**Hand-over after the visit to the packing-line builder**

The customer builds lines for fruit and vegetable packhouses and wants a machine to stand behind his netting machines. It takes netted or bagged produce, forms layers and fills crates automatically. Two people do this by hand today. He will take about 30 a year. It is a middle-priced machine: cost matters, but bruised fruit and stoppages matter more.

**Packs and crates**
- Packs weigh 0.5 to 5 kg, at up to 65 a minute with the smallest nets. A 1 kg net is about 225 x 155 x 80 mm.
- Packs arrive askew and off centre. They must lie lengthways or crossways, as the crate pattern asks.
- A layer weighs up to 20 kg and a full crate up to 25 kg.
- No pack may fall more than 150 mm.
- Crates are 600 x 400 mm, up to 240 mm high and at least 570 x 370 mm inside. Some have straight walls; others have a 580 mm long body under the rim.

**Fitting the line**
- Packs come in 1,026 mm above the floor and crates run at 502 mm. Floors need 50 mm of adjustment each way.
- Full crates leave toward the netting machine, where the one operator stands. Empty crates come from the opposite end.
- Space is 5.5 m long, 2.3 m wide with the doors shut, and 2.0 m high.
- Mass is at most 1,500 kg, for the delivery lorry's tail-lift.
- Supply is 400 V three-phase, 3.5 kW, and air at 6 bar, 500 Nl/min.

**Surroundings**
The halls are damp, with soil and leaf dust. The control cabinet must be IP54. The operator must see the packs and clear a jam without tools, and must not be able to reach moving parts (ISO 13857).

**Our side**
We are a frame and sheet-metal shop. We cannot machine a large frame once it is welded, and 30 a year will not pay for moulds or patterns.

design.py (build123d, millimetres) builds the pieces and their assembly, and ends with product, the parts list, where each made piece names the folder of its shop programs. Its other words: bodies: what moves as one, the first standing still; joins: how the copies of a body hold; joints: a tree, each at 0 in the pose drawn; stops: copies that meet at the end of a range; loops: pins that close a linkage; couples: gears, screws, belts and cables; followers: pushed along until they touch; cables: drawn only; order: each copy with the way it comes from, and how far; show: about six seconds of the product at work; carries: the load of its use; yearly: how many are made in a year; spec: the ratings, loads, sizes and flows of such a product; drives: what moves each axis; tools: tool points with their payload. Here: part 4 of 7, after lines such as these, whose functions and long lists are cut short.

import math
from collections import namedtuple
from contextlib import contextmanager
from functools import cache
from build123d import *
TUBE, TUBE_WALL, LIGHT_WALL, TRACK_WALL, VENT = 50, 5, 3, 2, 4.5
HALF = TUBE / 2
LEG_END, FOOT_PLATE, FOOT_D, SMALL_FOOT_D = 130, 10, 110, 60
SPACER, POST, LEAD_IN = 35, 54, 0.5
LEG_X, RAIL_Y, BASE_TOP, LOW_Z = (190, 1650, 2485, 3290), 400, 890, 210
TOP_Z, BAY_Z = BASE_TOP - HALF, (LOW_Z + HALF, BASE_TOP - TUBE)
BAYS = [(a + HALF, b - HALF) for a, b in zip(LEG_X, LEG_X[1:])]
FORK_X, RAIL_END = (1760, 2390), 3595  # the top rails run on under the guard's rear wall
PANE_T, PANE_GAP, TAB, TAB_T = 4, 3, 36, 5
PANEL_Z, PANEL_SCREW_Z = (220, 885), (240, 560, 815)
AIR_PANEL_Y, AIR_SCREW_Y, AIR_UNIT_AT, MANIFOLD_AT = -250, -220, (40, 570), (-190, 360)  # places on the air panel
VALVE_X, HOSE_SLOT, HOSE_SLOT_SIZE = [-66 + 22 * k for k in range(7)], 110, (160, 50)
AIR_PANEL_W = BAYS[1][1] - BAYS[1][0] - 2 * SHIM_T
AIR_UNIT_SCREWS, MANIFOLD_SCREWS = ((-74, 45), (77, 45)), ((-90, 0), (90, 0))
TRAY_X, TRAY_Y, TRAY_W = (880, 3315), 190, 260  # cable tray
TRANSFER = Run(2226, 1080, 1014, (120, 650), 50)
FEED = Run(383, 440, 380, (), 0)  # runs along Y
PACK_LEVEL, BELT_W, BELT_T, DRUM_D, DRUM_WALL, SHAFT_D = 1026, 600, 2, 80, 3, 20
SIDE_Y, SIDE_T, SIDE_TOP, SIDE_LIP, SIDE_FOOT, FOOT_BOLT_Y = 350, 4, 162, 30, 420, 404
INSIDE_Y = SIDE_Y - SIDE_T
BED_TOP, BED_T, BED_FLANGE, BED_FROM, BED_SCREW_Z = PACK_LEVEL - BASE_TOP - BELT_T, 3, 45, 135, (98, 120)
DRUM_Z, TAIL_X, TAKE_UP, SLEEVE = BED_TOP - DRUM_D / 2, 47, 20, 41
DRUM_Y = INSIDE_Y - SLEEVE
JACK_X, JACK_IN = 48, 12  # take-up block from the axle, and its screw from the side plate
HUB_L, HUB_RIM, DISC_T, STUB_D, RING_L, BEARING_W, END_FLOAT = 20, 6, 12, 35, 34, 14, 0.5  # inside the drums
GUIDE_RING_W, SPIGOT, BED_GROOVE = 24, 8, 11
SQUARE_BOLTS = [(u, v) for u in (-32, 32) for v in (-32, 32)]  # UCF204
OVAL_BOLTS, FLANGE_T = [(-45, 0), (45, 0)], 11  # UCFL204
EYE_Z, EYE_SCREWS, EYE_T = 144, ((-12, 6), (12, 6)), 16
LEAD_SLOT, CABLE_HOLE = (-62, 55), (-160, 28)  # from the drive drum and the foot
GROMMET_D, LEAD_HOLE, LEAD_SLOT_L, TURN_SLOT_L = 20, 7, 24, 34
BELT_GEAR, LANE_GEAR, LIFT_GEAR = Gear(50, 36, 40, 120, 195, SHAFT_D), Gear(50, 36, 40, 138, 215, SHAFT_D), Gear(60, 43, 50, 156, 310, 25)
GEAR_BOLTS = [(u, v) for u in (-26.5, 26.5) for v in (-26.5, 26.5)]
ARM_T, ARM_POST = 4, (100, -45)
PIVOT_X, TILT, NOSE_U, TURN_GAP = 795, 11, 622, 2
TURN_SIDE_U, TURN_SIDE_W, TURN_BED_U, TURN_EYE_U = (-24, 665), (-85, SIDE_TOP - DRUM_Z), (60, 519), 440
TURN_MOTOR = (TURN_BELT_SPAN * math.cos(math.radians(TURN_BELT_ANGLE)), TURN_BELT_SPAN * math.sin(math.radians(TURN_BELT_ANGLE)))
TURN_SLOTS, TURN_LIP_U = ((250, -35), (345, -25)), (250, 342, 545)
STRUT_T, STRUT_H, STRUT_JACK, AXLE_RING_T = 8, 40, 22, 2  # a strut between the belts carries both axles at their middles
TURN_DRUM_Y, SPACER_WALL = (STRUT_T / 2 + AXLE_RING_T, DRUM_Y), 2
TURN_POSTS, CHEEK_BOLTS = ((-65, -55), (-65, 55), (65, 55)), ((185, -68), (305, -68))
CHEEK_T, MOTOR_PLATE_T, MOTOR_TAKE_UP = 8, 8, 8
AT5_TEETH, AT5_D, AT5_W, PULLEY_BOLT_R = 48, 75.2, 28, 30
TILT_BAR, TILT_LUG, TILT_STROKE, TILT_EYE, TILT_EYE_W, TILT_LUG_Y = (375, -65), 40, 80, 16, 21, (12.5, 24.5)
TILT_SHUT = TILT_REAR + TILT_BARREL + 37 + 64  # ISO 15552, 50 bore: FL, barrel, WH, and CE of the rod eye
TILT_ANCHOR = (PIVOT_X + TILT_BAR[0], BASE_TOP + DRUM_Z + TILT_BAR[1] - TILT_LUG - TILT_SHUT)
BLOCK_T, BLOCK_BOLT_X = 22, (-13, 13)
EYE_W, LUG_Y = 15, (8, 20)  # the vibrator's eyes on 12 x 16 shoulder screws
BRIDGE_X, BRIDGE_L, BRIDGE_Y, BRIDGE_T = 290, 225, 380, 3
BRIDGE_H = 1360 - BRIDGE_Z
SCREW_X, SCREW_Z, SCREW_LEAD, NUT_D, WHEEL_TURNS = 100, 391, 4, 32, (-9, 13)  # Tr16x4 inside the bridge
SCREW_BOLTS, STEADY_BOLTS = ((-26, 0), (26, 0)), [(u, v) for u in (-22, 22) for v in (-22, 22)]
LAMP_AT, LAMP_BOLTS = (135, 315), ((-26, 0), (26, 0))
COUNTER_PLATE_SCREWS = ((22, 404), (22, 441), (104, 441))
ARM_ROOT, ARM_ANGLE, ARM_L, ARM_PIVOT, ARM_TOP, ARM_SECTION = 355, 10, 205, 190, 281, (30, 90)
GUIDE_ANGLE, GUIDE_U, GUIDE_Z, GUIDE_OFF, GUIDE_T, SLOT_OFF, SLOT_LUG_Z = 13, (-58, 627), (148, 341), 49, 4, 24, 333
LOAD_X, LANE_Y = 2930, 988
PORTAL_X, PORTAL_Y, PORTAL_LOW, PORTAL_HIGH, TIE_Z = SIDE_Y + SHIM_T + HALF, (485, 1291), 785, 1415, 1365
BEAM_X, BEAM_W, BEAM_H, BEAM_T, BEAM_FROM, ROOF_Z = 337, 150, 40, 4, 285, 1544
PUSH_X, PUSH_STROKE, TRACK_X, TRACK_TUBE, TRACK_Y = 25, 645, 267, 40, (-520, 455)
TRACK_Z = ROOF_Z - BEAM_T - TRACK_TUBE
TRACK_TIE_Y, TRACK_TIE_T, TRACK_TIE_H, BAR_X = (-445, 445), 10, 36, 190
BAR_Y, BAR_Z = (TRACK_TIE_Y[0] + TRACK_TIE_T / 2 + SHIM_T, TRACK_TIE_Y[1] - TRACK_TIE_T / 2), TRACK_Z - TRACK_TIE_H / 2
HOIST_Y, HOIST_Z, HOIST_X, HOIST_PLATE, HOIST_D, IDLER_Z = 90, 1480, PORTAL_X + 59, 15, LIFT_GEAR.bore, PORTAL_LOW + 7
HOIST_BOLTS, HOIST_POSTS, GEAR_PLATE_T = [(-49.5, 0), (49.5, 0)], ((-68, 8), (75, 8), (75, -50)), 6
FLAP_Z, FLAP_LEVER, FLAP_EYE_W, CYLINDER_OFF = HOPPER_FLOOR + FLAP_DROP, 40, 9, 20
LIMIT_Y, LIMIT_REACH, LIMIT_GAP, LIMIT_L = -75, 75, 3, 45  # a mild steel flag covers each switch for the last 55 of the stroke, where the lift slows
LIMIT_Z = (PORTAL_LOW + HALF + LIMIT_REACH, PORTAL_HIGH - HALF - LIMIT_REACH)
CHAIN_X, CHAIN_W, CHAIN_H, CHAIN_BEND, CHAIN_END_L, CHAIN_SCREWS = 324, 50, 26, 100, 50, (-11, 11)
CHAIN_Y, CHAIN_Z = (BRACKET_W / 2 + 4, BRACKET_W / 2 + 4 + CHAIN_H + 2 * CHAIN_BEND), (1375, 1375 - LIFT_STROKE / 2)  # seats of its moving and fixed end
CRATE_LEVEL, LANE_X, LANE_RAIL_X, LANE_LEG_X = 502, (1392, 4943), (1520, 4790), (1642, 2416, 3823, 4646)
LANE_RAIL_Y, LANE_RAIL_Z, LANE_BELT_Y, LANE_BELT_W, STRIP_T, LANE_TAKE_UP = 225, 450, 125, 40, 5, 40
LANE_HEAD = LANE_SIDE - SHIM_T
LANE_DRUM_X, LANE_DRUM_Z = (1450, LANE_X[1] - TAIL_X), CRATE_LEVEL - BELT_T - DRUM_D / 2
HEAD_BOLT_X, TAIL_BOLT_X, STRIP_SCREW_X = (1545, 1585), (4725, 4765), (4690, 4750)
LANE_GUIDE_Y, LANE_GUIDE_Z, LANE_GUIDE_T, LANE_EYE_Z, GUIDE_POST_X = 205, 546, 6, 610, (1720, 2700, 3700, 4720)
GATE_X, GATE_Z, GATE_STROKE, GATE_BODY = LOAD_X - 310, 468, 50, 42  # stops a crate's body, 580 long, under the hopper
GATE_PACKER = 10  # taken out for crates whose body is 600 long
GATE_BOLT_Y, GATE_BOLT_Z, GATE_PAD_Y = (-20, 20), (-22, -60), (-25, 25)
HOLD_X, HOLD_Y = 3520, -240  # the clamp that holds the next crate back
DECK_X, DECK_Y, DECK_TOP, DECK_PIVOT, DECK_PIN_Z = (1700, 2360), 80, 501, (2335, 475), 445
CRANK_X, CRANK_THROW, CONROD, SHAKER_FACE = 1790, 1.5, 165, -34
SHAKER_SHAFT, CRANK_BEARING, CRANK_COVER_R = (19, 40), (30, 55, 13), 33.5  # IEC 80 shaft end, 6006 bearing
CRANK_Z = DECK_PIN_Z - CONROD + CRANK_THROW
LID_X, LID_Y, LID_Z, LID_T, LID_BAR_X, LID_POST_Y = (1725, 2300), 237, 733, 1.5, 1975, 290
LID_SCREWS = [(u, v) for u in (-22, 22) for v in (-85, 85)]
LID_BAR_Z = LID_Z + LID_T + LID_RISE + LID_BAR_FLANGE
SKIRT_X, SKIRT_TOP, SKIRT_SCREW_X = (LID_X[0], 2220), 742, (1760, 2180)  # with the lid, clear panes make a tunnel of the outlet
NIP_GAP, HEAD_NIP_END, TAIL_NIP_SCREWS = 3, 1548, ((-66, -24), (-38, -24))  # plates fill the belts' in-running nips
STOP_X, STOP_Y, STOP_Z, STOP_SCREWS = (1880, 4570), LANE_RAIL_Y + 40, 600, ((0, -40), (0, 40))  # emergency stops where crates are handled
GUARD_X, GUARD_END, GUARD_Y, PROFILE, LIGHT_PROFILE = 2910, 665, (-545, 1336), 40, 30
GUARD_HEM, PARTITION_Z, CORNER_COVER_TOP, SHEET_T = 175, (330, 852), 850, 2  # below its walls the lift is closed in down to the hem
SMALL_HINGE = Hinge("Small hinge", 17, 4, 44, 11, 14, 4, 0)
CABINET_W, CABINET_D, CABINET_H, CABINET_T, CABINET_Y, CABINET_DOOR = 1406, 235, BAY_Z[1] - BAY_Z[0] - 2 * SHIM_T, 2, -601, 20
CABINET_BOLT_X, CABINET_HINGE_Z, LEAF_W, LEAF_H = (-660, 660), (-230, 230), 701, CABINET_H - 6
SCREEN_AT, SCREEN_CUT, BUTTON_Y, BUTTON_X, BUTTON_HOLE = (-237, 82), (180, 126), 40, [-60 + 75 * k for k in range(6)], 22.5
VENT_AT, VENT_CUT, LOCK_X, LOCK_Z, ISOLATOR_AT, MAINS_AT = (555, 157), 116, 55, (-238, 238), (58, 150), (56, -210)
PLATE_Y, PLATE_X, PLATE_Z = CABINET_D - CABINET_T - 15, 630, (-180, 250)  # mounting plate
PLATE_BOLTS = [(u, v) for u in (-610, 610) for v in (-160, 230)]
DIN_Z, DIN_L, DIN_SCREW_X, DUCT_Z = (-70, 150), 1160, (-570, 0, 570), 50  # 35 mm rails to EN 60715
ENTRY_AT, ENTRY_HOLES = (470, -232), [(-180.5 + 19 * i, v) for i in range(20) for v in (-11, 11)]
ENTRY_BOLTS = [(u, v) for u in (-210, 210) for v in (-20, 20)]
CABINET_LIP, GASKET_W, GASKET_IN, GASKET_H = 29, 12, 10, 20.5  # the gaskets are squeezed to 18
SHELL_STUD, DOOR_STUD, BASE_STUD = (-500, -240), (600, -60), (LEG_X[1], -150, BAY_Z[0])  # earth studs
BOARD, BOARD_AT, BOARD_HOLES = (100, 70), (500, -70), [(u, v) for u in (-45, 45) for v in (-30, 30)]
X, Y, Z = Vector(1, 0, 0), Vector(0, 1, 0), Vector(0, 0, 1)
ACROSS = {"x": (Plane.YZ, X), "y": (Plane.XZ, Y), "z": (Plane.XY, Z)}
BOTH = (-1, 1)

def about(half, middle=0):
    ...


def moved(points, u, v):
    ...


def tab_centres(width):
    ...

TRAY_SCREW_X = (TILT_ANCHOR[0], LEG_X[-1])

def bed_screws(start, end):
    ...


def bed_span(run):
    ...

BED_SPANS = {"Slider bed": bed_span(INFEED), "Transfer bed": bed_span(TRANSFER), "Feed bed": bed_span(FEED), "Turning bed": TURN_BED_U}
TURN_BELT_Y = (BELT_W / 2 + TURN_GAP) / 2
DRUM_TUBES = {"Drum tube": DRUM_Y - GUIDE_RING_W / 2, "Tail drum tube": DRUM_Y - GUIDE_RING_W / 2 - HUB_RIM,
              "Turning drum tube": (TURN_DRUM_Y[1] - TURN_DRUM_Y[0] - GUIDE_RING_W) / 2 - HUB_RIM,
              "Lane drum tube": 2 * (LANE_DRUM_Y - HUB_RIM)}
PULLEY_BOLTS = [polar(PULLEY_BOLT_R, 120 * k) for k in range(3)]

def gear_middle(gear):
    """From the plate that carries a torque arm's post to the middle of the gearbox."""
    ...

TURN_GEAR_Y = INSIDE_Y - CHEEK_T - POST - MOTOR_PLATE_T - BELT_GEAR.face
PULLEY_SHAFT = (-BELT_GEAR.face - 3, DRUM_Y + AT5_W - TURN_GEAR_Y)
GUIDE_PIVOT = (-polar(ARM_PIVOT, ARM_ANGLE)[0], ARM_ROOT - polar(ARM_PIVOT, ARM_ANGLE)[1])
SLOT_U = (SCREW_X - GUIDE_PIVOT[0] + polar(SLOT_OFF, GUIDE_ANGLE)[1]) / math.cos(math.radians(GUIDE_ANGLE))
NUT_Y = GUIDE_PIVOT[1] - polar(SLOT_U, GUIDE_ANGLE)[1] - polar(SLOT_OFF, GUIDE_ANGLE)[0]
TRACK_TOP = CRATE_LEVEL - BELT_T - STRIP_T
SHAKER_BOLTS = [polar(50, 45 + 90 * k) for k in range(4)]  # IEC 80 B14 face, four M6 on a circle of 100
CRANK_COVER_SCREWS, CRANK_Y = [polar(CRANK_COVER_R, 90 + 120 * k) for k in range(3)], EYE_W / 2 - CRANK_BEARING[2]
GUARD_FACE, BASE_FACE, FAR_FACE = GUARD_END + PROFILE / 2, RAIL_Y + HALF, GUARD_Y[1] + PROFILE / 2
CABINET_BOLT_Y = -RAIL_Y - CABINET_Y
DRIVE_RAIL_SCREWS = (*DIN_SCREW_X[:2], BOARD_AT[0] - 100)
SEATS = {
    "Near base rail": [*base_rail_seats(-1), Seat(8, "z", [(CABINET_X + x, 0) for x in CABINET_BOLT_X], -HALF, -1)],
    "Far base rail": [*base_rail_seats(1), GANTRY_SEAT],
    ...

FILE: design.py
# ---------------------------------------------------------------- placing copies, in the order of assembly
# Set screws, shoulder screws, and the screws and plain nuts on the vibrator, deck, hopper, pusher and gearmotors take a thread-locking compound.

places, bodies, joins, joints, stops, loops, couples, followers, drives, groups = {}, {"frame": []}, [], [], [], [], [], [], [], []
frames, owners, benches = [Location()], ["frame"], [[]]
WITH, WOUND = "with the one before", "wound"


def aim(point, z_way, x_way=None):
    return Plane(Vector(point), x_dir=x_way, z_dir=z_way).location


def where(point):
    return [round(v, 4) + 0 for v in (frames[-1] * Pos(Vector(point))).position]


def which_way(way):
    return [round(v, 6) + 0 for v in (frames[-1] * Pos(way)).position - frames[-1].position]


def step(names, way):
    """way leads from the place outward: one move, a list of moves, WITH, WOUND, or nothing for the first piece."""
    if way is WITH:
        benches[-1][-1]["put"] += names
    elif way is WOUND:
        benches[-1].append({"put": names, "in_place": WOUND})
    elif isinstance(way, list):
        benches[-1].append({"put": names, "path": [which_way(move) for move in way]})
    else:
        benches[-1].append({"put": names} | ({"from": which_way(way.normalized()), "travel": round(way.length)} if way else {}))


def fit(name, place=Location(), way=None, body=None, **joined):
    """Places a copy and gives its name; weld=, press= and so on name what it is joined to. Its bushes or clinch nuts go in beforehand."""
    if name not in SEATS:
        return put(name, place, way, body, **joined)
    with group(name.lower() + " with threads", way, place, body):
        host = put(name, **joined)
        for d, axis, centres, face, out, kind in SEATS[name]:
            plane, along = ACROSS[axis]
            clinched, outward = kind == "Clinch nut", along * out
            back = (BED_T if name in BED_SPANS else 2) * clinched
            for k, centre in enumerate(centres):
                point, side = plane.from_local_coords(centre) + along * face - outward * back, -outward if clinched else outward
                put(f"{kind} M{d}", aim(point, side), WITH if k else side * 15, **{"press" if clinched else "weld": host})
    return host


def put(name, place=Location(), way=None, body=None, **joined):
    places.setdefault(name, []).append(frames[-1] * place)
    copy = f"{name}-{len(places[name])}"
    bodies.setdefault(body or owners[-1], []).append(copy)
    joins.extend([copy, other, kind] for kind, others in joined.items() for other in ([others] if isinstance(others, str) else others))
    step([copy], way)
    return copy


def screws(name, points, out, body=None, travel=None, then=()):
    """Screws or nuts that come from the side named out; then lists the further moves that lead into the open."""
    length = int(name.rpartition("x")[2].partition(".")[0]) if "crew" in name or "bolt" in name else 20
    way = out * (travel or length + 2)
    return [fit(name, aim(point, out), WITH if k else [way, *then] if then else way, body) for k, point in enumerate(points)]


def on(place, points, z=0):
    """A hole pattern of a placed piece."""
    return [(place * Pos(u, v, z)).position for u, v in points]


@contextmanager
def within(place=Location(), body=None):
    frames.append(frames[-1] * place)
    owners.append(body or owners[-1])
    yield
    frames.pop()
    owners.pop()


@contextmanager
def group(name, way, place=Location(), body=None):
    """What is built on the bench and then brought in as one."""
    benches.append([])
    with within(place, body):
        yield
    groups.append(name)
    name += f" {groups.count(name)}" * (groups.count(name) > 1)
    steps = benches.pop()
    benches[-1].append({"group": name, "steps": steps})
    step(["@" + name], way)


def joint(name, kind, point, axis, span=None, base=None, ends=None, **more):
    """The moving body has the joint's name; ends is the pair that meets at each end of the range."""
    joints.append({"name": name, "type": kind, "on": base or owners[-1], "moves": name, "at": where(point), "axis": which_way(axis)}
                  | ({"range": [round(v, 2) for v in span]} if span else {}) | more)
    for end, pair in zip(span or (), ends or ()):
        stops.append({"joint": name, "at": round(end, 2), "between": list(pair)})


def drive(name, by, rated, peak, speed, **more):
    drives.append({"joint": name, "by": list(by), "rated": rated, "peak": peak, "speed": speed} | more)


def belted(follower, driver, wheels, belt):
    couples.append({"follows": follower, "drive": driver, "between": list(wheels), "belt": belt})


def foot_plates(legs):
    for leg, (x, y) in legs.items():
        fit("Foot plate", Pos(x, y, LEG_END), -Z * 30, weld=leg)


def feet(legs, kind="Foot"):
    for x, y in legs.values():
        with group("foot", -Z * 70, Pos(x, y, 0)):
            fit(f"{kind} pad")
            fit(f"{kind} stem", way=WITH)
            screws("Thin nut M16", [Z * (LEG_END - FOOT_PLATE - 8)], Z, travel=70)


def photocell(point, out, up=Z):
    place = aim(point, out, up.cross(out))
    fit("Photocell", place, out * 30)
    screws("Cap screw M4x20", on(place, EYE_SCREWS, EYE_T), out)


def shims(points, out, way):
    """Peeled to the gap that is measured, and slid in; out leads across the gap."""
    for point in points:
        fit("Shim", aim(point, out), way)


def flange_bearing(kind, point, out, shaft, screw_way=Z, travel=150):
    place = aim(point, out, Z.cross(out))
    housing = fit(f"{kind} bearing", place, out * travel)
    fit(f"{kind} bearing ring", aim(point, out, (screw_way or -Y).cross(out)), WITH, shaft)
    bolts, nut_way = {"Square": (SQUARE_BOLTS, X), "Oval": (OVAL_BOLTS, -Z), "Hoist": (HOIST_BOLTS, None)}[kind]
    screws("Cap screw M10x25", on(place, bolts, FLANGE_T), out, travel=travel)
    if nut_way:
        screws("Nut M10", on(place, bolts, -SIDE_T), -out, travel=12, then=[nut_way * 150])
    if screw_way:
        screws("Set screw M6x6", [point + out * (RING_L - 5) + screw_way * 16], screw_way, shaft)
    if kind == "Square" and out.Y < 0:
        fit("Bearing cap", place, out * 30, press=housing)


def drum_shell(tube, middle=0):
    """Gives the tube at each end. A wide belt's drum has two, on the spigots of a guide ring."""
    if tube.startswith("Lane"):
        return dict.fromkeys(BOTH, fit(tube))
    guide = fit("Guide ring", aim(Y * middle, Y, X))
    return {s: fit(tube, Pos(0, middle + s * (GUIDE_RING_W + DRUM_TUBES[tube]) / 2, 0), Y * s * 20, weld=guide) for s in BOTH}


def drive_drum(name, tube, side, x, z, way, motor_side=1):
    reach = side - SIDE_T - SLEEVE
    with group(name + " drum", way, Pos(x, 0, z) * Rot(0, 0, 90 - 90 * motor_side), name):
        shell = drum_shell(tube)
        for s, shaft in zip(BOTH, ("Stub shaft", "Drive shaft")):
            with group("drum end", Y * s * 30, aim(Y * s * reach, Y * s, Z)):
                disc = fit("Drum disc", weld=shell[s])
                fit(shaft, way=Z * 30, weld=disc)
    joint(name, "hinge", (x, 0, z), Y)
    return shell[1]


def idle_drum(name, tube, span, way, pulley_side=0):
    """A drum on two ball bearings, about the Y axis of the present frame."""
    holder = owners[-1]
    with group(name + " drum", way, body=name):
        shell = drum_shell(tube, sum(span) / 2)
        hubs = [fit("Pulley hub" if s == pulley_side else "Drum hub", aim(Y * y, Y * s, X), Y * s * 30, weld=shell[s]) for s, y in zip(BOTH, span)]
        if tube.startswith("Turning"):
            fit("Turning drum spacer", Pos(0, sum(span) / 2, 0), Y * (span[1] - span[0]), holder)
        for s, y, hub in zip(BOTH, span, hubs):
            fit("Drum bearing outer", aim(Y * y, -Y * s), Y * s * 20, press=hub)
            fit("Drum bearing inner", aim(Y * y, -Y * s), WITH, holder)
        pulley = None
        if pulley_side:
            place = aim(Y * pulley_side * DRUM_Y, Y * pulley_side, X)
            pulley = fit("Drum pulley", place, Y * pulley_side * 20)
            screws("Cap screw M5x40", on(place, PULLEY_BOLTS, AT5_W), Y * pulley_side)
    joint(name, "hinge", (0, sum(span) / 2, 0), Y)
    return shell[1], pulley


def sleeves(reach):
    for s in BOTH:
        fit("Axle sleeve", aim(Y * s * reach, Y * s), Y * s * 50)


def tail_roller(name, tube, axle, side, x, z, way):
    reach = side - SIDE_T - SLEEVE
    with group(name + " roller", way, Pos(x, 0, z)):
        fit(axle)
        shell, _ = idle_drum(name, tube, about(reach), Y * 2 * side)
        sleeves(reach)
    return shell


def side_with_block(name, place, block_at, way):
    with group(name.lower(), way):
        plate = fit(name, place)
        fit("Take-up block", Pos(block_at), Y * math.copysign(30, -block_at[1]), weld=plate)
    return plate


def clamp_axle(x, z, side, cover="Washer M10", cover_t=2):
    for s in BOTH:
        fit(cover, aim((x, s * side, z), Y * s, X), Y * s * 120)
        screws("Button screw M10x25", [(x, s * (side + cover_t), z)], Y * s, travel=120)


def jack_screws(x, z, side, inward, length=50):
    """They push an axle outward along its slots; its end screws then clamp it."""
    screws(f"Hex bolt M8x{length}", [(x + inward * (length + 12.5), s * (side - SIDE_T - JACK_IN), z) for s in BOTH], X * inward)


def hang_gearmotor(kind, gear, shaft, face, out, motor, worm):
    """Slides a gearmotor on its keyed shaft and ties its torque arm to a post."""
    middle, post = face + out * gear_middle(gear), face + motor * ARM_POST[0] + worm * ARM_POST[1]
    fit("Gearbox key", aim(middle, Z, out.cross(Z)), Z * 20, shaft)
    fit("Motor post", aim(post, out), out * 100)
    with group(shaft + " gearmotor", out * 150):
        case = fit(f"{kind} gearmotor", aim(middle, motor.cross(worm), motor))
        output = fit(f"{kind} gear output", aim(middle, out, Z), WITH, shaft)
        fit("Torque arm", aim(face + out * (POST + ARM_T / 2), motor.cross(worm), motor), -out * 30)
        screws("Button screw M6x12", on(aim(face + out * POST, out, motor), GEAR_BOLTS), -out)
    screws("Cap screw M8x70", [post + out * (POST + ARM_T)], out)
    return case, output


BELT_RATING = (14, 25, 840)  # 0.25 kW at 1400 rpm through 10:1


def conveyor(name, run, sides, bed, belt, bearing, leads=(), motor_side=1):
    """A belt conveyor as it is built on the bench, lying on its near side."""
    def side(s, way):
        place = Pos(0, s * (SIDE_Y - SIDE_T / 2), 0) if run is FEED else Location()
        return side_with_block(sides[s > 0], place, (TAIL_X + JACK_X, s * (INSIDE_Y - JACK_IN), DRUM_Z), way)

    plates = [side(-1, None)]
    tail = tail_roller(name + " tail", "Tail drum tube", "Axle", SIDE_Y, TAIL_X, DRUM_Z, Y * 100)
    head = drive_drum(name, "Drum tube", SIDE_Y, run.drive, DRUM_Z, Y * 200, motor_side)
    fit(bed, way=[Y * 33, Z * 100])
    loop = fit(belt, Pos(TAIL_X, 0, DRUM_Z), WOUND)
    plates.append(side(1, Y * 200))
    for s in BOTH:
        screws("Button screw M6x12", [(x, s * SIDE_Y, z) for x, z in bed_screws(*bed_span(run))], Y * s)
        flange_bearing(bearing, Vector(run.drive, s * SIDE_Y, DRUM_Z), Y * s, name, X if run is TRANSFER else Z)
    jack_screws(TAIL_X, DRUM_Z, SIDE_Y, 1)
    if run is not FEED:
        clamp_axle(TAIL_X, DRUM_Z, SIDE_Y)
        hole = (run.drive + CABLE_HOLE[0], motor_side * (SIDE_Y - SIDE_T / 2), CABLE_HOLE[1])
        fit("Grommet", aim(hole, Y * motor_side), Y * motor_side * 20, snap=plates[motor_side > 0])
    for s in leads:
        fit("Slot grommet", aim((run.drive + LEAD_SLOT[0], s * (SIDE_Y - SIDE_T / 2), LEAD_SLOT[1]), Y * s, Z), Y * s * 20, snap=plates[s > 0])
    belted(name + " tail", name, (tail, head), loop)
    return plates


def bolt_down(run, bolts):
    screws("Hex bolt M8x16", [(run.x + x, s * FOOT_BOLT_Y, BASE_TOP + SIDE_T) for x in bolts for s in BOTH], Z)


def hinge_pair(size, place, moving, fixed_screw, moving_screw, then=()):
    out = Plane(place).z_dir
    leaves = fit(f"{size.name} fixed leaf", place, [out * 30, *then]), fit(f"{size.name} moving leaf", place, WITH, moving)
    for x, name, body in ((-size.hole_x - size.wider, fixed_screw, None), (size.hole_x, moving_screw, moving)):
        screws(name, on(place, [(x, s * size.hole_z) for s in BOTH], size.t), out, body, 30, then)
    return leaves


def earth_point(point, out, lead, host):
    """A welded stud with the ring terminal of an earth lead; lead is the way that this leaves."""
    fit("Earth stud", aim(point, out), out * 300, weld=host)
    fit("Earth lug", aim(Vector(point) + out * 3, out, lead), out * 300)
    screws("Nut M6", [Vector(point) + out * 4], out, travel=300)


# Base: MAG-welded, then painted

PANES = {"End pane": (Vector(LEG_X[0], 0, 0), -X, 2 * RAIL_Y - TUBE), "Air bay pane": (Vector(sum(BAYS[1]) / 2, -RAIL_Y, 0), -Y, BAYS[1][1] - BAYS[1][0]),
         "Far bay pane": (Vector(sum(BAYS[0]) / 2, RAIL_Y, 0), Y, BAYS[0][1] - BAYS[0][0])}


def pane_place(name):
    middle, out, _ = PANES[name]
    return aim(middle + Z * sum(BAY_Z) / 2 + out * 12, out, Z.cross(out))

def base():
    tops, lows, legs, stands, upper, lower = {}, {}, {}, {}, [], []
    for s in BOTH:
        y, way = s * RAIL_Y, Y * s * 100
        tops[s] = fit("Near base rail" if s < 0 else "Far base rail", Pos(0, y, TOP_Z), way if s > 0 else None, weld=upper)
        uprights = [("Corner leg", Pos(LEG_X[0], y, TOP_Z)), ("Base post", Pos(LEG_X[1], y, (BAY_Z[1] + LOW_Z - HALF) / 2)),
                    *[("Base leg", Pos(x, y, (BAY_Z[1] + LEG_END) / 2)) for x in LEG_X[2:]]]
        legs[s] = [fit(name, place * Rot(0, 0, 180 * (s > 0 and name != "Corner leg")), way, weld=[tops[s], *lower[k:k + 1]]) for k, (name, place) in enumerate(uprights)]
        stands |= {legs[s][k]: (LEG_X[k], y) for k in (0, 2, 3)}
        lows[s] = [fit(name, Pos(sum(BAYS[k]) / 2, y, LOW_Z), way, weld=legs[s][k:k + 2]) for k, name in enumerate(("Cabinet bay rail", "Air bay rail", "Rear bay rail"))]
        if s < 0:
            kinds, turns = ["Cross tube", "Panel cross tube", "Panel cross tube"], (0, 0, 180, 0)
            upper = [fit(kind, Pos(x, 0, TOP_Z) * Rot(0, turn, 0), Y * 100, weld=tops[s]) for kind, x, turn in zip([*kinds, "Cross tube"], LEG_X, turns)]
            lower = [fit(kind, Pos(x, 0, LOW_Z) * Rot(0, turn, 0), Y * 100, weld=leg) for kind, x, turn, leg in zip([*kinds, "Tray cross tube"], LEG_X, turns, legs[s])]
    earth_point(BASE_STUD, Z, Y, lower[1])
    bearer = fit("Tray cross tube", Pos(TILT_ANCHOR[0], 0, LOW_Z), -Z * 150, weld=[lows[s][0] for s in BOTH])
    fit("Tilt anchor", Pos(TILT_ANCHOR[0], 0, TILT_ANCHOR[1]), Z * 700, weld=bearer)
    for x in FORK_X:
        fit("Fork pocket", Pos(x, 0, LOW_Z - TUBE), -Z * 100, weld=[lows[s][1] for s in BOTH])
    for name, seats in (("End pane", (lower[0], upper[0])), ("Air bay pane", (lows[-1][1], tops[-1])), ("Far bay pane", (lows[1][0], tops[1]))):
        for u, v in tab_centres(PANES[name][2]):
            fit("Pane tab", pane_place(name) * Pos(u, v, -TAB_T), PANES[name][1] * 50, weld=seats[v > 0])
    foot_plates(stands)
    feet(stands)
    for s in BOTH:
        fit("Rail plug", Pos(RAIL_END, s * RAIL_Y, TOP_Z) * Rot(0, 0, 180), X * 20, press=tops[s])
    fit("Cable tray", Pos(0, TRAY_Y, BAY_Z[0]), X * 2500)
    screws("Button screw M6x12", [(x, TRAY_Y, BAY_Z[0] + 1.5) for x in TRAY_SCREW_X], Z)
    with within(Pos(sum(BAYS[1]) / 2, AIR_PANEL_Y, 0)):
        panel = fit("Air panel", way=Z * 750)
        fit("Hose grommet", aim((MANIFOLD_AT[0], 1, MANIFOLD_AT[1] + HOSE_SLOT), -Y, X), -Y * 30, snap=panel)
        for s in BOTH:
            seats = [Vector(s * AIR_PANEL_W / 2, AIR_SCREW_Y - AIR_PANEL_Y, z) for z in (LOW_Z, TOP_Z)]
            shims(seats, X * s, -Y * 60)
            screws("Button screw M6x12", [seat - X * s * SHEET_T for seat in seats], -X * s)
        x, z = AIR_UNIT_AT
        fit("Air unit", Pos(x, 0, z), -Y * 300)
        fit("Shut-off knob", Pos(x - 110, -42, z + 30), WITH)
        screws("Button screw M5x10", [(x + u, -4, z + v) for u, v in AIR_UNIT_SCREWS], -Y)
        x, z = MANIFOLD_AT
        fit("Valve manifold", Pos(x, 0, z), -Y * 300)
        screws("Cap screw M5x20", [(x + u, -12, z + v) for u, v in MANIFOLD_SCREWS], -Y)
    for s in BOTH:
        place = aim((PIVOT_X, s * (RAIL_Y - HALF), BASE_TOP + DRUM_Z), -Y * s, X * s)
        with group("pivot block", Z * 200):
            seat = fit("Pivot block", place)
            fit("Pivot bush", place * Rot(0, 180, 0), Y * s * 30, press=seat)
        screws("Cap screw M8x30", on(place, [(x, TOP_Z - BASE_TOP - DRUM_Z) for x in BLOCK_BOLT_X], BLOCK_T), -Y * s)


def base_covers():
    for name, (_, out, width) in PANES.items():
        fit(name, pane_place(name), out * 60)
        screws("Button screw M5x10", on(pane_place(name), tab_centres(width), PANE_T), out)
    fit("Rear panel", Pos(0, -BASE_FACE, 0), -Y * 200)
    screws("Button screw M5x10", [(x, -BASE_FACE - SHEET_T, z) for x in LEG_X[2:] for z in PANEL_SCREW_Z], -Y)


# Control cabinet

INVERTER_X = [-540 + 80 * k for k in range(8)]
DEVICES = [*[("Inverter", x, 0) for x in INVERTER_X[:7]], ("Lift inverter", INVERTER_X[7], 0), *[("Contactor", x, 0) for x in (100, 150, 200)],
           ("Terminal strip", 315, 0), ("Breaker bank", -430, 1), ("Power supply", -250, 1), ("Safety relay", -190, 1), ("Controller", 20, 1), ("Terminal strip", 300, 1),
           ("Brake resistor", 480, 1)]
OPERATORS = ("Key switch", "Yellow button", "Emergency stop", "Black button", "Blue button", "Red button")


def mounting_plate():
    plate = fit("Mounting plate")
    for x, z in moved(BOARD_HOLES, *BOARD_AT):
        fit("Board standoff", aim((x, 0, z), -Y), Y * 20, press=plate)
    rails = []
    for name, z, holes in (("Drive rail", DIN_Z[0], DRIVE_RAIL_SCREWS), ("Control rail", DIN_Z[1], DIN_SCREW_X)):
        rails.append(fit(name, Pos(0, -2, z), -Y * 30))
        screws("Button screw M5x10", [(x, -3, z) for x in holes], -Y)
    fit("Wiring duct", Pos(0, -2, DUCT_Z), -Y * 30)
    screws("Button screw M5x10", [(x, -4, DUCT_Z) for x in DIN_SCREW_X], -Y)
    place = aim((BOARD_AT[0], -10, BOARD_AT[1]), -Y, X)
    fit("Output board", place, -Y * 80)
    screws("Cap screw M3x6", on(place, BOARD_HOLES, 1.6), -Y)
    for name, x, row in DEVICES:
        fit(name, Pos(x, -2, DIN_Z[row]), -Y * 160, snap=rails[row])


def cabinet():
    top, inside = CABINET_H / 2, CABINET_H / 2 - CABINET_T
    with group("cabinet", -Y * 300):
        shell = fit("Cabinet shell")
        for s, name in zip(BOTH, ("Left cabinet end", "Right cabinet end")):
            end = fit(name, Pos(s * (CABINET_W - CABINET_T) / 2, 0, 0), X * s * 30, weld=shell)
            fit("Cabinet jamb", Pos(s * (CABINET_W - CABINET_LIP) / 2, 0, 0), -Y * 30, weld=end)
        earth_point((SHELL_STUD[0], CABINET_D - CABINET_T, SHELL_STUD[1]), -Y, X, shell)
        for x, z in PLATE_BOLTS:
            fit("Plate boss", aim((x, PLATE_Y, z), Y), -Y * 260, weld=shell)
        with group("mounting plate", -Y * 260, Pos(0, PLATE_Y, 0)):
            mounting_plate()
        screws("Button screw M5x10", [(x, PLATE_Y - 2, z) for x, z in PLATE_BOLTS], -Y)
        place = aim((ENTRY_AT[0], CABINET_D, ENTRY_AT[1]), Y, -X)
        fit("Cable entry", place, Y * 30)
        screws("Cap screw M5x20", on(place, ENTRY_BOLTS, 10), Y)
        screws("Nut M5", on(place, ENTRY_BOLTS, -CABINET_T), -Y, travel=150, then=[-X * 60, -Y * 120])
        screen = fit("Touchscreen", Pos(*SCREEN_AT, top), Z * 60, snap=shell)
        fit("Touchscreen glass", Pos(*SCREEN_AT, top), WITH, glue=screen)
        for name, x in zip(OPERATORS, BUTTON_X):
            fit("Stop collar" if name == "Emergency stop" else "Legend plate", Pos(x, BUTTON_Y, top), Z * 20)
            fit(name, Pos(x, BUTTON_Y, top + 1), Z * 30)
            fit("Contact block", Pos(x, BUTTON_Y, inside), [-Z * 40, -Y * 100])
        fit("Mains gland", aim((-CABINET_W / 2, *MAINS_AT), -X), -X * 30)
        fit("Gland nut", aim((CABINET_T - CABINET_W / 2, *MAINS_AT), -X), X * 20)
    for s in BOTH:
        shims([(x, CABINET_BOLT_Y, s * top) for x in CABINET_BOLT_X], Z * s, Y * 60)
        screws("Cap screw M8x16", [(x, CABINET_BOLT_Y, s * inside) for x in CABINET_BOLT_X], -Z * s, travel=55, then=[-Y * 260])
    for s, side in zip(BOTH, ("left", "right")):
        name = f"{side} cabinet door"
        with group(name, -Y * 100, body=name):
            place = Pos(s * (CABINET_W - LEAF_W) / 2, 0, 0)
            leaf = fit(name.capitalize(), place)
            if s < 0:
                fit("Door lap", way=Y * 30, weld=leaf)
            earth_point((s * DOOR_STUD[0], CABINET_T - CABINET_DOOR, DOOR_STUD[1]), Y, -Z, leaf)
            fit(f"{side.capitalize()} door gasket", place, Y * 30, glue=leaf)
            fit("Filter fan" if s < 0 else "Vent filter", aim((s * VENT_AT[0], -CABINET_DOOR, VENT_AT[1]), -Y, X), -Y * 80, snap=leaf)
            if s > 0:
                door_furniture()
        for z in CABINET_HINGE_Z:
            leaves = hinge_pair(SMALL_HINGE, aim((s * CABINET_W / 2, 0, z), X * s, -Y), name, "Countersunk screw M4x8", "Countersunk screw M4x8")
        joint(name, "hinge", (s * (CABINET_W / 2 + SMALL_HINGE.t), 0, 0), Z * s, (0, 180), ends=((leaf, shell), leaves), holds_by="hand",
              **({"after": {"right cabinet door": 90}} if s < 0 else {}))


def door_furniture():
    place = aim((ISOLATOR_AT[0], -CABINET_DOOR, ISOLATOR_AT[1]), -Y, X)
    fit("Isolator handle", place, -Y * 30)
    fit("Isolator", place * Pos(0, 0, -CABINET_T), Y * 30)
    for name, z in zip(("lower lock", "upper lock"), LOCK_Z):
        place = aim((LOCK_X, -CABINET_DOOR, z), -Y, X)
        pair = [fit("Lock housing", place, -Y * 40), fit("Lock spindle", place, WITH, name)]
        fit("Lock nut", place * Pos(0, 0, -CABINET_T), Y * 40)
        fit("Lock cam", place, Y * 20, name)
        screws("Button screw M4x8", on(place, [(0, 0)], -25), Y, name)
        joint(name, "hinge", place.position, Y, holds_by=pair)


# Turning unit: two belts side by side, each with its own gearmotor

TURNING = {-1: "near turning belt", 1: "far turning belt"}


def turning_drive(s, pulley):
    name, (u, w) = TURNING[s] + " drive", TURN_MOTOR
    fit("Motor cheek", Pos(0, s * (INSIDE_Y - CHEEK_T / 2), 0), -Z * 250)
    screws("Hex bolt M8x16", [(x, s * SIDE_Y, z) for x, z in CHEEK_BOLTS], Y * s)
    for x, z in moved(TURN_POSTS, u, w):
        fit("Motor post", aim((x, s * (INSIDE_Y - CHEEK_T), z), -Y * s), [-Y * s * 70, -Z * 250])
    with group(name, -Z * 250, Pos(u, s * TURN_GEAR_Y, w)):
        keyed, face = aim((0, 0, 0), Y * s, -X), BELT_GEAR.face
        by = fit("Belt gearmotor", aim((0, 0, 0), X.cross(-Z), X)), fit("Belt gear output", keyed, WITH, name)
        fit("Motor plate", Pos(0, s * (face + MOTOR_PLATE_T / 2), 0), Y * s * 30)
        screws("Cap screw M6x16", [(x, s * (face + MOTOR_PLATE_T), z) for x, z in GEAR_BOLTS], Y * s)
        with group("pulley shaft", -Y * s * 150, body=name):
            fit("Pulley shaft", keyed)
            fit("Long key", aim(Y * s * sum(PULLEY_SHAFT) / 2, -X, Z), -X * 20)
        wheel = fit("Motor pulley", keyed * Pos(0, 0, DRUM_Y - TURN_GEAR_Y), Y * s * 60, name)
        screws("Set screw M6x10", [(SHAFT_D / 2 + 10, s * (DRUM_Y - TURN_GEAR_Y - 7), 0)], X, name)
        joint(name, "hinge", (0, 0, 0), Y)
    screws("Cap screw M8x70", [(x, s * INSIDE_Y, z) for x, z in moved(TURN_POSTS, u, w)], Y * s)
    belted(TURNING[s], name, (pulley, wheel), fit("Turning drive belt", Pos(0, s * (DRUM_Y + AT5_W / 2), 0), WOUND))
    drive(name, by, *BELT_RATING)


TILT_PLACE = Pos(PIVOT_X, 0, BASE_TOP + DRUM_Z) * Rot(0, -TILT, 0)
TILT_PIN = (TILT_PLACE * Pos(TILT_BAR[0], 0, TILT_BAR[1] - TILT_LUG)).position


def tilt_pin(point, onward=(), body=None):
    for s in BOTH:
        fit("Tilt washer", aim(point + Y * s * TILT_LUG_Y[0], -Y * s), [-X * 60, *onward], body)
    fit("Tilt screw", aim(point + Y * TILT_LUG_Y[0], -Y), [-Y * 80, *onward], body)


def turning_unit():
    def side(s, way):
        return side_with_block("Near turning side" if s < 0 else "Far turning side", Location(), (NOSE_U - JACK_X, s * (INSIDE_Y - JACK_IN), 0), way)

    anchor, drums = Vector(TILT_ANCHOR[0], 0, TILT_ANCHOR[1]), {}
    along, out = (TILT_PIN - anchor).normalized(), (TILT_PIN - anchor).length - TILT_SHUT
    barrel = fit("Tilt cylinder", aim(anchor, along, Y.cross(along)), [-Y * 60, Z * 600], "tilt cylinder")
    rod = fit("Tilt cylinder rod", aim(anchor + along * out, along, Y.cross(along)), WITH, "tilt rod")
    tilt_pin(anchor)
    with group("turning unit", Z * 450, TILT_PLACE, "tilt"):
        near = side(-1, None)
        fit("Turning bed", Pos(0, 0, -DRUM_Z), Y * 100)
        for end, u, way in (("", 0, Y * 100), (" nose", NOSE_U, [X * 60, Y * 100])):
            with group("turning roller", way, Pos(u, 0, 0)):
                fit("Nose axle" if end else "Axle")
                if end:
                    screws("Set screw M6x30", [X * (30 - STRUT_JACK)], X)
                else:
                    fit("Axle strut", way=Y * 400)
                for s in BOTH:
                    fit("Axle ring", aim(Y * s * STRUT_T / 2, Y * s), Y * s * 400)
                    drums[s, end] = idle_drum(TURNING[s] + end, "Turning drum tube", sorted(s * y for y in TURN_DRUM_Y), Y * s * 400, 0 if end else s)
                sleeves(DRUM_Y)
        for s in BOTH:
            belt = fit("Turning belt", Pos(0, s * TURN_BELT_Y, 0) * Rot(90 - 90 * s, 0, 0), WOUND)
            belted(TURNING[s] + " nose", TURNING[s], (drums[s, " nose"][0], drums[s, ""][0]), belt)
        with group("tilt bar", -Z * 100, Pos(TILT_BAR[0], 0, TILT_BAR[1])):
            fit("Tilt lug", way=Y * 400, weld=fit("Tilt bar"))
        side(1, Y * 100)
        for s in BOTH:
            screws("Button screw M6x12", [(x, s * SIDE_Y, z - DRUM_Z) for x, z in bed_screws(*TURN_BED_U)], Y * s)
            screws("Button screw M10x25", [(TILT_BAR[0], s * SIDE_Y, TILT_BAR[1])], Y * s)
        jack_screws(NOSE_U, 0, SIDE_Y, -1)
        clamp_axle(NOSE_U, 0, SIDE_Y, "Nose plate", 4)
        photocell((TURN_EYE_U, -SIDE_Y, EYE_Z - DRUM_Z), -Y)
        fit("Lead grommet", aim((TURN_SLOTS[1][0], SIDE_T / 2 - SIDE_Y, TURN_SLOTS[1][1] - TURN_SLOT_L / 2), -Y), -Y * 20, snap=near)
        for s in BOTH:
            turning_drive(s, drums[s, ""][1])
    with within(TILT_PLACE, "tilt"):
        for s in BOTH:
            fit("Washer M10", aim(Y * s * SIDE_Y, Y * s), Z * 100)
            fit("Pivot screw", aim(Y * s * (SIDE_Y + 2), Y * s), Y * s * 50)
    tilt_pin(TILT_PIN, [-Z * 300, -X * 1200], "tilt")
    joint("tilt", "hinge", TILT_PLACE.position, -Y, (-TILT, 0.9))  # the cylinder's stroke ends at 11.9, so that no pack falls over 150 from the nose
    joint("tilt cylinder", "hinge", anchor, Y)
    joint("tilt rod", "slide", anchor + along * 100, along, (-out, TILT_STROKE - out), "tilt cylinder", [(rod, barrel)] * 2)
    loops.append({"between": ["tilt rod", "tilt"], "at": where(TILT_PIN), "axis": [0, 1, 0]})
    drive("tilt", (barrel, rod), 350, 430, 50)  # 50 bore at 6 bar on an arm of 370


# Bridge with the centring guides


def bridge():
    frame = fit("Bridge")
    front, _ = [fit("Bridge cheek", Pos(x, 0, 0), X * s * 30, weld=frame) for s, x in zip(BOTH, (0, BRIDGE_L - BRIDGE_T))]
    fit("Bridge visor", Pos(0, 0, BRIDGE_H - 33), -X * 50, weld=front)
    arm_places = {s: Pos(0, s * ARM_ROOT, ARM_TOP - ARM_SECTION[1] / 2) * Rot(0, 0, s * ARM_ANGLE) for s in BOTH}
    arms = {s: fit("Near guide arm" if s < 0 else "Far guide arm", arm_places[s], -X * 50, weld=front) for s in BOTH}
    for s in BOTH:
        fit("Arm plug", arm_places[s] * Pos(-ARM_L, 0, 0), -Plane(arm_places[s]).x_dir * 20, press=arms[s])
    fit("Counter plate", Pos(0, -BRIDGE_Y, 0), -Y * 30)
    screws("Button screw M4x8", [(x, -BRIDGE_Y - SHEET_T, z) for x, z in COUNTER_PLATE_SCREWS], -Y)
    nuts = {-1: "near nut", 1: "far nut"}
    with within(Pos(SCREW_X, 0, SCREW_Z)):
        for s in BOTH:
            fit("Nut carrier", Pos(0, s * NUT_Y, 0), -Z * 480, nuts[s])
        screw = fit("Lead screw", way=-Y * 850, body="handwheel")
        for s, name in zip(BOTH, ("Right hand nut", "Left hand nut")):
            nut = fit(name, Pos(0, s * NUT_Y, 0), WITH, nuts[s])
            joint(nuts[s], "slide", Y * s * NUT_Y, Y * s, [n * SCREW_LEAD for n in WHEEL_TURNS], ends=[(nut, screw)] * 2)
            couples.append({"follows": nuts[s], "drive": "handwheel", "ratio": SCREW_LEAD / 360, "between": [nut, screw], "unit": True, "left": s > 0})
        for s in BOTH:
            screws("Set screw M6x10", [(NUT_D / 2 + 10, s * NUT_Y, 0)], X, nuts[s])
            place = aim(Y * s * BRIDGE_Y, Y * s, Z.cross(Y * s))
            bearing = fit("Screw bearing", place, Y * s * 80)
            screws("Button screw M5x12", on(place, SCREW_BOLTS, 6), Y * s)
            if s < 0:
                fit("Turn counter", place * Pos(0, 0, 6), -Y * 70, press=bearing)
                fit("Handwheel", place * Pos(0, 0, 38), -Y * 40, "handwheel")
                screws("Set screw M6x10", on(place, [(0, 15.975)], 48), Z, "handwheel")
        fit("Screw steady", way=[X * 40, -Z * 480])
        screws("Cap screw M4x12", [(x, y, BRIDGE_H - SCREW_Z) for x, y in STEADY_BOLTS], Z)
        joint("handwheel", "hinge", (0, 0, 0), Y, [360 * n for n in WHEEL_TURNS], ends=[(nut, screw)] * 2, holds_by=[nut, screw])
    for s, name in zip(BOTH, ("near guide", "far guide")):
        place = Pos(GUIDE_PIVOT[0], s * GUIDE_PIVOT[1], 0) * Rot(0, 0, -s * GUIDE_ANGLE)
        with group(name, [-Y * s * 80, -Z * 400], place, name):
            blade = fit("Guide", Pos(0, s * (GUIDE_T / 2 - GUIDE_OFF), 0))
            fit("Guide pivot lug", Pos(0, 0, ARM_TOP + 2.8) * Rot(0, 0, 90 - 90 * s), Y * s * 30, weld=blade)
            fit("Guide slot lug", Pos(SLOT_U, -s * SLOT_OFF, SLOT_LUG_Z) * Rot(0, 0, 90 - 90 * s), Y * s * 30, weld=blade)
        fit("Flat shoulder screw", place * Pos(0, 0, ARM_TOP), Z * 20)
        fit("Flat shoulder screw", aim((SCREW_X, s * NUT_Y, SLOT_LUG_Z + 3), -Z), -Z * 20, nuts[s])
        joint(name, "hinge", (place * Pos(0, 0, ARM_TOP + 3)).position, Z * s)
        loops.append({"between": [name, nuts[s]], "type": "slot", "at": where((SCREW_X, s * NUT_Y, SLOT_LUG_Z)), "axis": [0, 0, 1], "along": which_way(Plane(place).x_dir)})
    with within(Pos(*LAMP_AT, BRIDGE_H)):
        fit("Lead grommet", Pos(0, 0, SIDE_T / 2 - BRIDGE_T), Z * 20, snap=frame)
        fit("Lamp stem", way=Z * 30)
        for k, name in enumerate(("Green lamp", "Red lamp", "White lamp", "Buzzer")):
            fit(name, Pos(0, 0, 137 + 55 * k), WITH)
        screws("Cap screw M4x12", [(x, y, 5) for x, y in LAMP_BOLTS], Z)


# Crate lane


def lane_frame():
    z = LANE_RAIL_Z
    rails = {-1: fit("Near lane rail", Pos(0, -LANE_RAIL_Y, z))}
    ties = [fit("Lane tie", Pos(x, 0, z), Y * 60, weld=rails[-1]) for x in LANE_LEG_X]
    ties.append(fit("Gate tie", Pos(GATE_X - GATE_BODY / 2 - GATE_PACKER - HALF, 0, z), Y * 60, weld=rails[-1]))
    fit("Clamp bracket", Pos(HOLD_X, 0, 0), -Y * 30, weld=rails[-1])
    rails[1] = fit("Far lane rail", Pos(0, LANE_RAIL_Y, z), Y * 60, weld=ties)
    for s in BOTH:
        fit("Lane baffle", Pos(GUARD_X + s * GUARD_FACE, 0, 0), -Z * 100, weld=list(rails.values()))
    for x in STOP_X:
        fit("Stop bracket", Pos(x, 0, 0), Y * 100, weld=rails[1])
    legs, braces, tracks = {}, [], []
    for x in LANE_LEG_X:
        pair = [fit("Lane leg", Pos(x, s * LANE_RAIL_Y, (z - HALF + LEG_END) / 2) * Rot(0, 0, 90 + 90 * s), -Z * 320, weld=rails[s]) for s in BOTH]
        braces.append(fit("Lane tie", Pos(x, 0, LOW_Z), -Z * 150, weld=pair))
        legs |= {leg: (x, s * LANE_RAIL_Y) for s, leg in zip(BOTH, pair)}
    foot_plates(legs)
    fit("Shaker plate", Pos(CRANK_X, SHAKER_FACE, CRANK_Z), Z * 350, weld=[ties[0], braces[0]])
    pivots = [fit("Deck pivot", Pos(DECK_PIVOT[0], s * (DECK_Y - 12), DECK_PIVOT[1]), Z * 100, weld=ties[1]) for s in BOTH]
    for s in BOTH:
        tracks.append(fit("Belt track", Pos(0, s * LANE_BELT_Y, z + HALF + 10), Z * 60, weld=ties[:4]))
        fit("Lid post lug", Pos(LID_BAR_X, s * LID_POST_Y, z) * Rot(0, 0, 90 - 90 * s), Y * s * 60, weld=rails[s])
        for x in GUIDE_POST_X:
            fit("Guide post", Pos(x, s * (LANE_GUIDE_Y + 1.5 * LANE_GUIDE_T), LANE_GUIDE_Z), Z * 160, weld=rails[s])
    fit("Head nip plate", Pos(0, 0, TRACK_TOP), Z * 60, weld=tracks)
    feet(legs)
    return pivots


def vibrator(pivots):
    axis, crank = Vector(CRANK_X, SHAKER_FACE, CRANK_Z), Vector(CRANK_X, -EYE_W / 2, CRANK_Z - CRANK_THROW)
    pin, hinge = Vector(CRANK_X, 0, DECK_PIN_Z), Vector(DECK_PIVOT[0], 0, DECK_PIVOT[1])
    by = fit("Shaker motor", aim(axis, Z, -Y), -Y * 350), fit("Shaker rotor", aim(axis, Y, -Z), WITH, "vibrator")
    screws("Cap screw M6x16", [axis + Vector(u, 6, v) for u, v in SHAKER_BOLTS], Y)
    fit("Shaker key", aim(axis + Y * SHAKER_SHAFT[1] / 2, -Z, X), [-Z * 15, Y * 350], "vibrator")
    eccentric = fit("Eccentric", aim((CRANK_X, CRANK_Y, crank.Z), Y, -Z), Y * 350, "vibrator")
    with group("connecting rod", [Y * 30, -Z * 500], aim(crank, Y, -X), "connecting rod"):
        rod, seat = fit("Connecting rod"), Pos(0, 0, EYE_W - CRANK_BEARING[2])
        fit("Crank bearing outer", seat, Z * 20, press=rod)
        fit("Crank bearing inner", seat, WITH, "vibrator", press=eccentric)
        fit("Crank cover", Pos(0, 0, EYE_W), Z * 20)
        screws("Cap screw M4x12", [(u, v, EYE_W + SHEET_T) for u, v in CRANK_COVER_SCREWS], Z)
        fit("Eye bush", Pos(0, CONROD, 0), Z * 20, press=rod)
    fit("Crank washer", aim((CRANK_X, EYE_W / 2, CRANK_Z), Y), Y * 350, "vibrator")
    screws("Cap screw M6x20", [(CRANK_X, EYE_W / 2 + 4, CRANK_Z)], Y, "vibrator")
    for s, pivot in zip(BOTH, pivots):
        fit("Eye bush", aim(hinge + Y * s * (DECK_Y - 12 - EYE_W / 2), Y * s), -Y * s * 20, press=pivot)
    with group("deck", Z * 220, body="deck"):
        fit("Deck lug", Pos(pin), -Z * 60, weld=fit("Vibrating deck", Pos(hinge)))
    for s in BOTH:
        fit("Eye screw", aim(hinge + Y * s * (DECK_Y - 4), -Y * s), -Y * s * 36, "deck")
        screws("Locknut M10", [hinge + Y * s * DECK_Y], Y * s, "deck", 13, [-Z * 450])
    fit("Eye screw", aim(pin + Y * LUG_Y[0], -Y), [-Y * 36, X * 150, -Z * 400], "deck")
    joint("vibrator", "hinge", axis, Y)
    joint("connecting rod", "hinge", crank + Y * EYE_W / 2, Y, base="vibrator")
    joint("deck", "hinge", hinge, Y)
    loops.append({"between": ["connecting rod", "deck"], "at": where(pin), "axis": [0, 1, 0]})
    drive("vibrator", by, 3.8, 7.5, 5520)  # 15 Hz and 1.4 g; a full crate puts 450 N on the shaft, which may bear 800


def crate_lane():
    vibrator(lane_frame())
    top = CRATE_LEVEL - BELT_T
    fit("Gate packer", Pos(GATE_X - GATE_BODY / 2, 0, GATE_Z + GATE_BOLT_Z[0]), Z * 260)
    for name, point, axis, out, row in (("loading gate", (GATE_X, 0, GATE_Z), Z, X, 0), ("crate clamp", (HOLD_X, HOLD_Y, LANE_GUIDE_Z), Y, Z, 1)):
        place = aim(point, axis, out)
        barrel, slide = fit("Gate cylinder", place, Z * 260), fit("Gate cylinder slide", place, WITH, name)
        screws("Cap screw M6x65", on(place, [(GATE_BODY / 2, y) for y in GATE_BOLT_Y], GATE_BOLT_Z[row]), out)
        fit("Gate pad", place * Pos(0, 0, 12), axis * 150, name)
        screws("Cap screw M6x16", on(place, [(0, y) for y in GATE_PAD_Y], 20), axis, name)
        joint(name, "slide", point, axis, (0, GATE_STROKE), ends=[(slide, barrel)] * 2)
        drive(name, (barrel, slide), 240, 295, 250)
    for s in BOTH:
        fit("Wear strip", Pos(0, s * LANE_BELT_Y, top - STRIP_T), Z * 150)
        screws("Countersunk screw M5x12", [(x, s * LANE_BELT_Y, top) for x in STRIP_SCREW_X], Z)
    (head_x, tail_x), z, inside = LANE_DRUM_X, LANE_DRUM_Z, LANE_HEAD - SIDE_T
    with group("lane head", -X * 250):
        head = drive_drum("crate belts", "Lane drum tube", LANE_HEAD, head_x, z, None, -1)
        for s in BOTH:
            fit("Near head plate" if s < 0 else "Far head plate", Pos(head_x, s * (LANE_HEAD - SIDE_T / 2), z), Y * s * 160)
            flange_bearing("Oval", Vector(head_x, s * LANE_HEAD, z), Y * s, "crate belts")
    with group("lane tail", X * 280):
        tail = tail_roller("crate belts tail", "Lane drum tube", "Lane axle", LANE_HEAD, tail_x, z, None)
        for s in BOTH:
            side_with_block("Lane tail plate", Pos(tail_x, s * (LANE_HEAD - SIDE_T / 2), z), (tail_x - JACK_X, s * (inside - JACK_IN), z), Y * s * 50)
        jack_screws(tail_x, z, LANE_HEAD, -1, 70)
        clamp_axle(tail_x, z, LANE_HEAD)
        fit("Tail nip plate", Pos(tail_x, 0, z), [-X * 25, -Z * 100])
        for s in BOTH:
            screws("Button screw M6x12", [(tail_x + u, s * LANE_HEAD, z + v) for u, v in TAIL_NIP_SCREWS], Y * s)
    for s in BOTH:
        shims([(x, s * LANE_HEAD, LANE_RAIL_Z) for x in HEAD_BOLT_X + TAIL_BOLT_X], Y * s, -Z * 60)
        screws("Cap screw M8x16", [(x, s * inside, LANE_RAIL_Z) for x in HEAD_BOLT_X + TAIL_BOLT_X], -Y * s)
    for s in BOTH:
        belted("crate belts tail", "crate belts", (tail, head), fit("Lane belt", Pos(head_x, s * LANE_BELT_Y, z), WOUND))
    drive("crate belts", hang_gearmotor("Lane", LANE_GEAR, "crate belts", Vector(head_x, -LANE_HEAD, z), -Y, -Z, X), 30, 55, 560)  # 0.37 kW through 15:1; 0.4 m/s
    for s in BOTH:
        fit("Crate guide", Pos(0, s * LANE_GUIDE_Y, LANE_GUIDE_Z) * Rot(90 - 90 * s, 0, 0), Z * 100)
        screws("Button screw M6x12", [(x, s * (LANE_GUIDE_Y + 2 * LANE_GUIDE_T), LANE_GUIDE_Z) for x in GUIDE_POST_X], Y * s)
    for x in GUIDE_POST_X[:3]:
        photocell((x, -LANE_GUIDE_Y - 2 * LANE_GUIDE_T, LANE_EYE_Z), -Y)
    for s in BOTH:
        fit("Crate skirt", aim(Y * s * (LANE_RAIL_Y + HALF + PANE_T / 2), -Y, X), Z * 350)
        screws("Button screw M5x10", [(x, s * (LANE_RAIL_Y + HALF + PANE_T), LANE_RAIL_Z) for x in SKIRT_SCREW_X], Y * s)
    for x in STOP_X:
        place = aim((x, STOP_Y, STOP_Z), Y, -X)
        fit("Stop box", place, Y * 30)
        screws("Cap screw M4x12", on(place, STOP_SCREWS, 4), Y)
        fit("Emergency stop", place * Pos(0, 0, 45), Y * 30)
    with within(Pos(LID_BAR_X, 0, 0)):
        for s in BOTH:
            fit("Lid post", Pos(0, s * LID_POST_Y, (LID_BAR_Z + LANE_RAIL_Z + 4) / 2) * Rot(90, 0, 0), Z * 200)
        screws("Button screw M8x20", [(0, s * LID_POST_Y, LANE_RAIL_Z - 4) for s in BOTH], -Z)
        with group("lid", Z * 100):
            fit("Crate lid", Pos(0, 0, LID_Z))
            screws("Button screw M6x45", [(x, y, LID_Z) for x, y in LID_SCREWS], -Z)
            for z in (LID_Z + LID_T, LID_BAR_Z - 5.2):  # run tight once the screws are set in the bar
                screws("Nut M6", [(x, y, z) for x, y in LID_SCREWS], Z, travel=55)
            fit("Lid bar", Pos(0, 0, LID_BAR_Z), Z * 50)
        screws("Button screw M8x20", [(0, s * LID_POST_Y, LID_BAR_Z + 4) for s in BOTH], Z)


# Gantry, hopper and pusher


def gantry():
    legs, spots, tracks = {}, {}, []
    near, far = PORTAL_Y
    for s in BOTH:
        with group("portal", X * 100 if s > 0 else None, Pos(s * PORTAL_X, 0, 0)):
            first = fit("Front gantry leg" if s < 0 else "Rear gantry leg", Pos(0, near, 0))
            tubes = [fit(name, Pos(0, LANE_Y, z), Y * 60, weld=first) for name, z in (("Low portal tube", PORTAL_LOW), ("High portal tube", PORTAL_HIGH))]
            fit("Idler sleeve", aim((-HALF, LANE_Y + HOIST_Y, IDLER_Z), X), -X * 60, weld=tubes[0])
            legs[s] = first, fit("Far gantry leg", Pos(0, far, 0), Y * 60, weld=tubes)
            fit("Hoist plate", Pos(s * (HALF + HOIST_PLATE / 2), LANE_Y + HOIST_Y, HOIST_Z), X * s * 40, weld=tubes[1])
            if s < 0:
                for t, tube, z in zip(BOTH, tubes, LIMIT_Z):
                    fit("Limit tab", aim((0, LANE_Y + LIMIT_Y, z), X, Z * t), X * 60, weld=tube)
            else:
                fit("Chain trough", Pos(CHAIN_X - PORTAL_X, LANE_Y + CHAIN_Y[1], CHAIN_Z[1]), -X * 60, weld=legs[s][1])
        spots |= {leg: (s * PORTAL_X, y) for leg, y in zip(legs[s], PORTAL_Y)}
        if s < 0:
            ties = {(k, z): fit("Cylinder tie" if z == TIE_Z else "Gantry tie", Pos(0, y, z), X * 60, weld=legs[s][k])
                    for k, y in enumerate(PORTAL_Y) for z in (LOW_Z, TIE_Z)}
    joins.extend([tie, legs[1][k], "weld"] for (k, _), tie in ties.items())
    for s in BOTH:
        with group("roof beam", Z * 100):
            beam = fit("Roof beam", Pos(s * BEAM_X, 0, ROOF_Z))
            tracks.append(fit("Track tube", Pos(PUSH_X + s * TRACK_X, 0, TRACK_Z + TRACK_TUBE / 2), -Z * 60, weld=beam))
        joins.extend([beam, leg, "weld"] for leg in legs[s])
    for y in TRACK_TIE_Y:
        fit("Track tie", Pos(PUSH_X, y, BAR_Z), -Z * 60, weld=tracks)
    foot_plates(spots)
    feet(spots, "Gantry foot")


def round_cylinder(name, kind, pins, anchor, lever, out, ports, onward):
    """Hangs between the pins of a hopper end and a lever, which stand out toward out."""
    along = (lever - anchor).normalized()
    barrel = fit(kind, aim(anchor, along, ports), [out * 130, *onward], name + " cylinder")
    rod = fit(kind + " rod", aim(anchor, along, ports), WITH, name + " rod")
    for pin, point, body in zip(pins, (anchor, lever), (None, name)):
        fit("Retaining clip", aim(point + out * (FLAP_EYE_W / 2 + 0.2), out, -ports), ports * 70, body, snap=pin)
    joint(name + " cylinder", "hinge", anchor, X)
    joint(name + " rod", "slide", anchor + along * 100, along, (0, 2 * FLAP_LEVER), name + " cylinder", [(rod, barrel)] * 2)
    loops.append({"between": [name + " rod", name], "at": where(lever), "axis": [1, 0, 0]})
    return barrel, rod
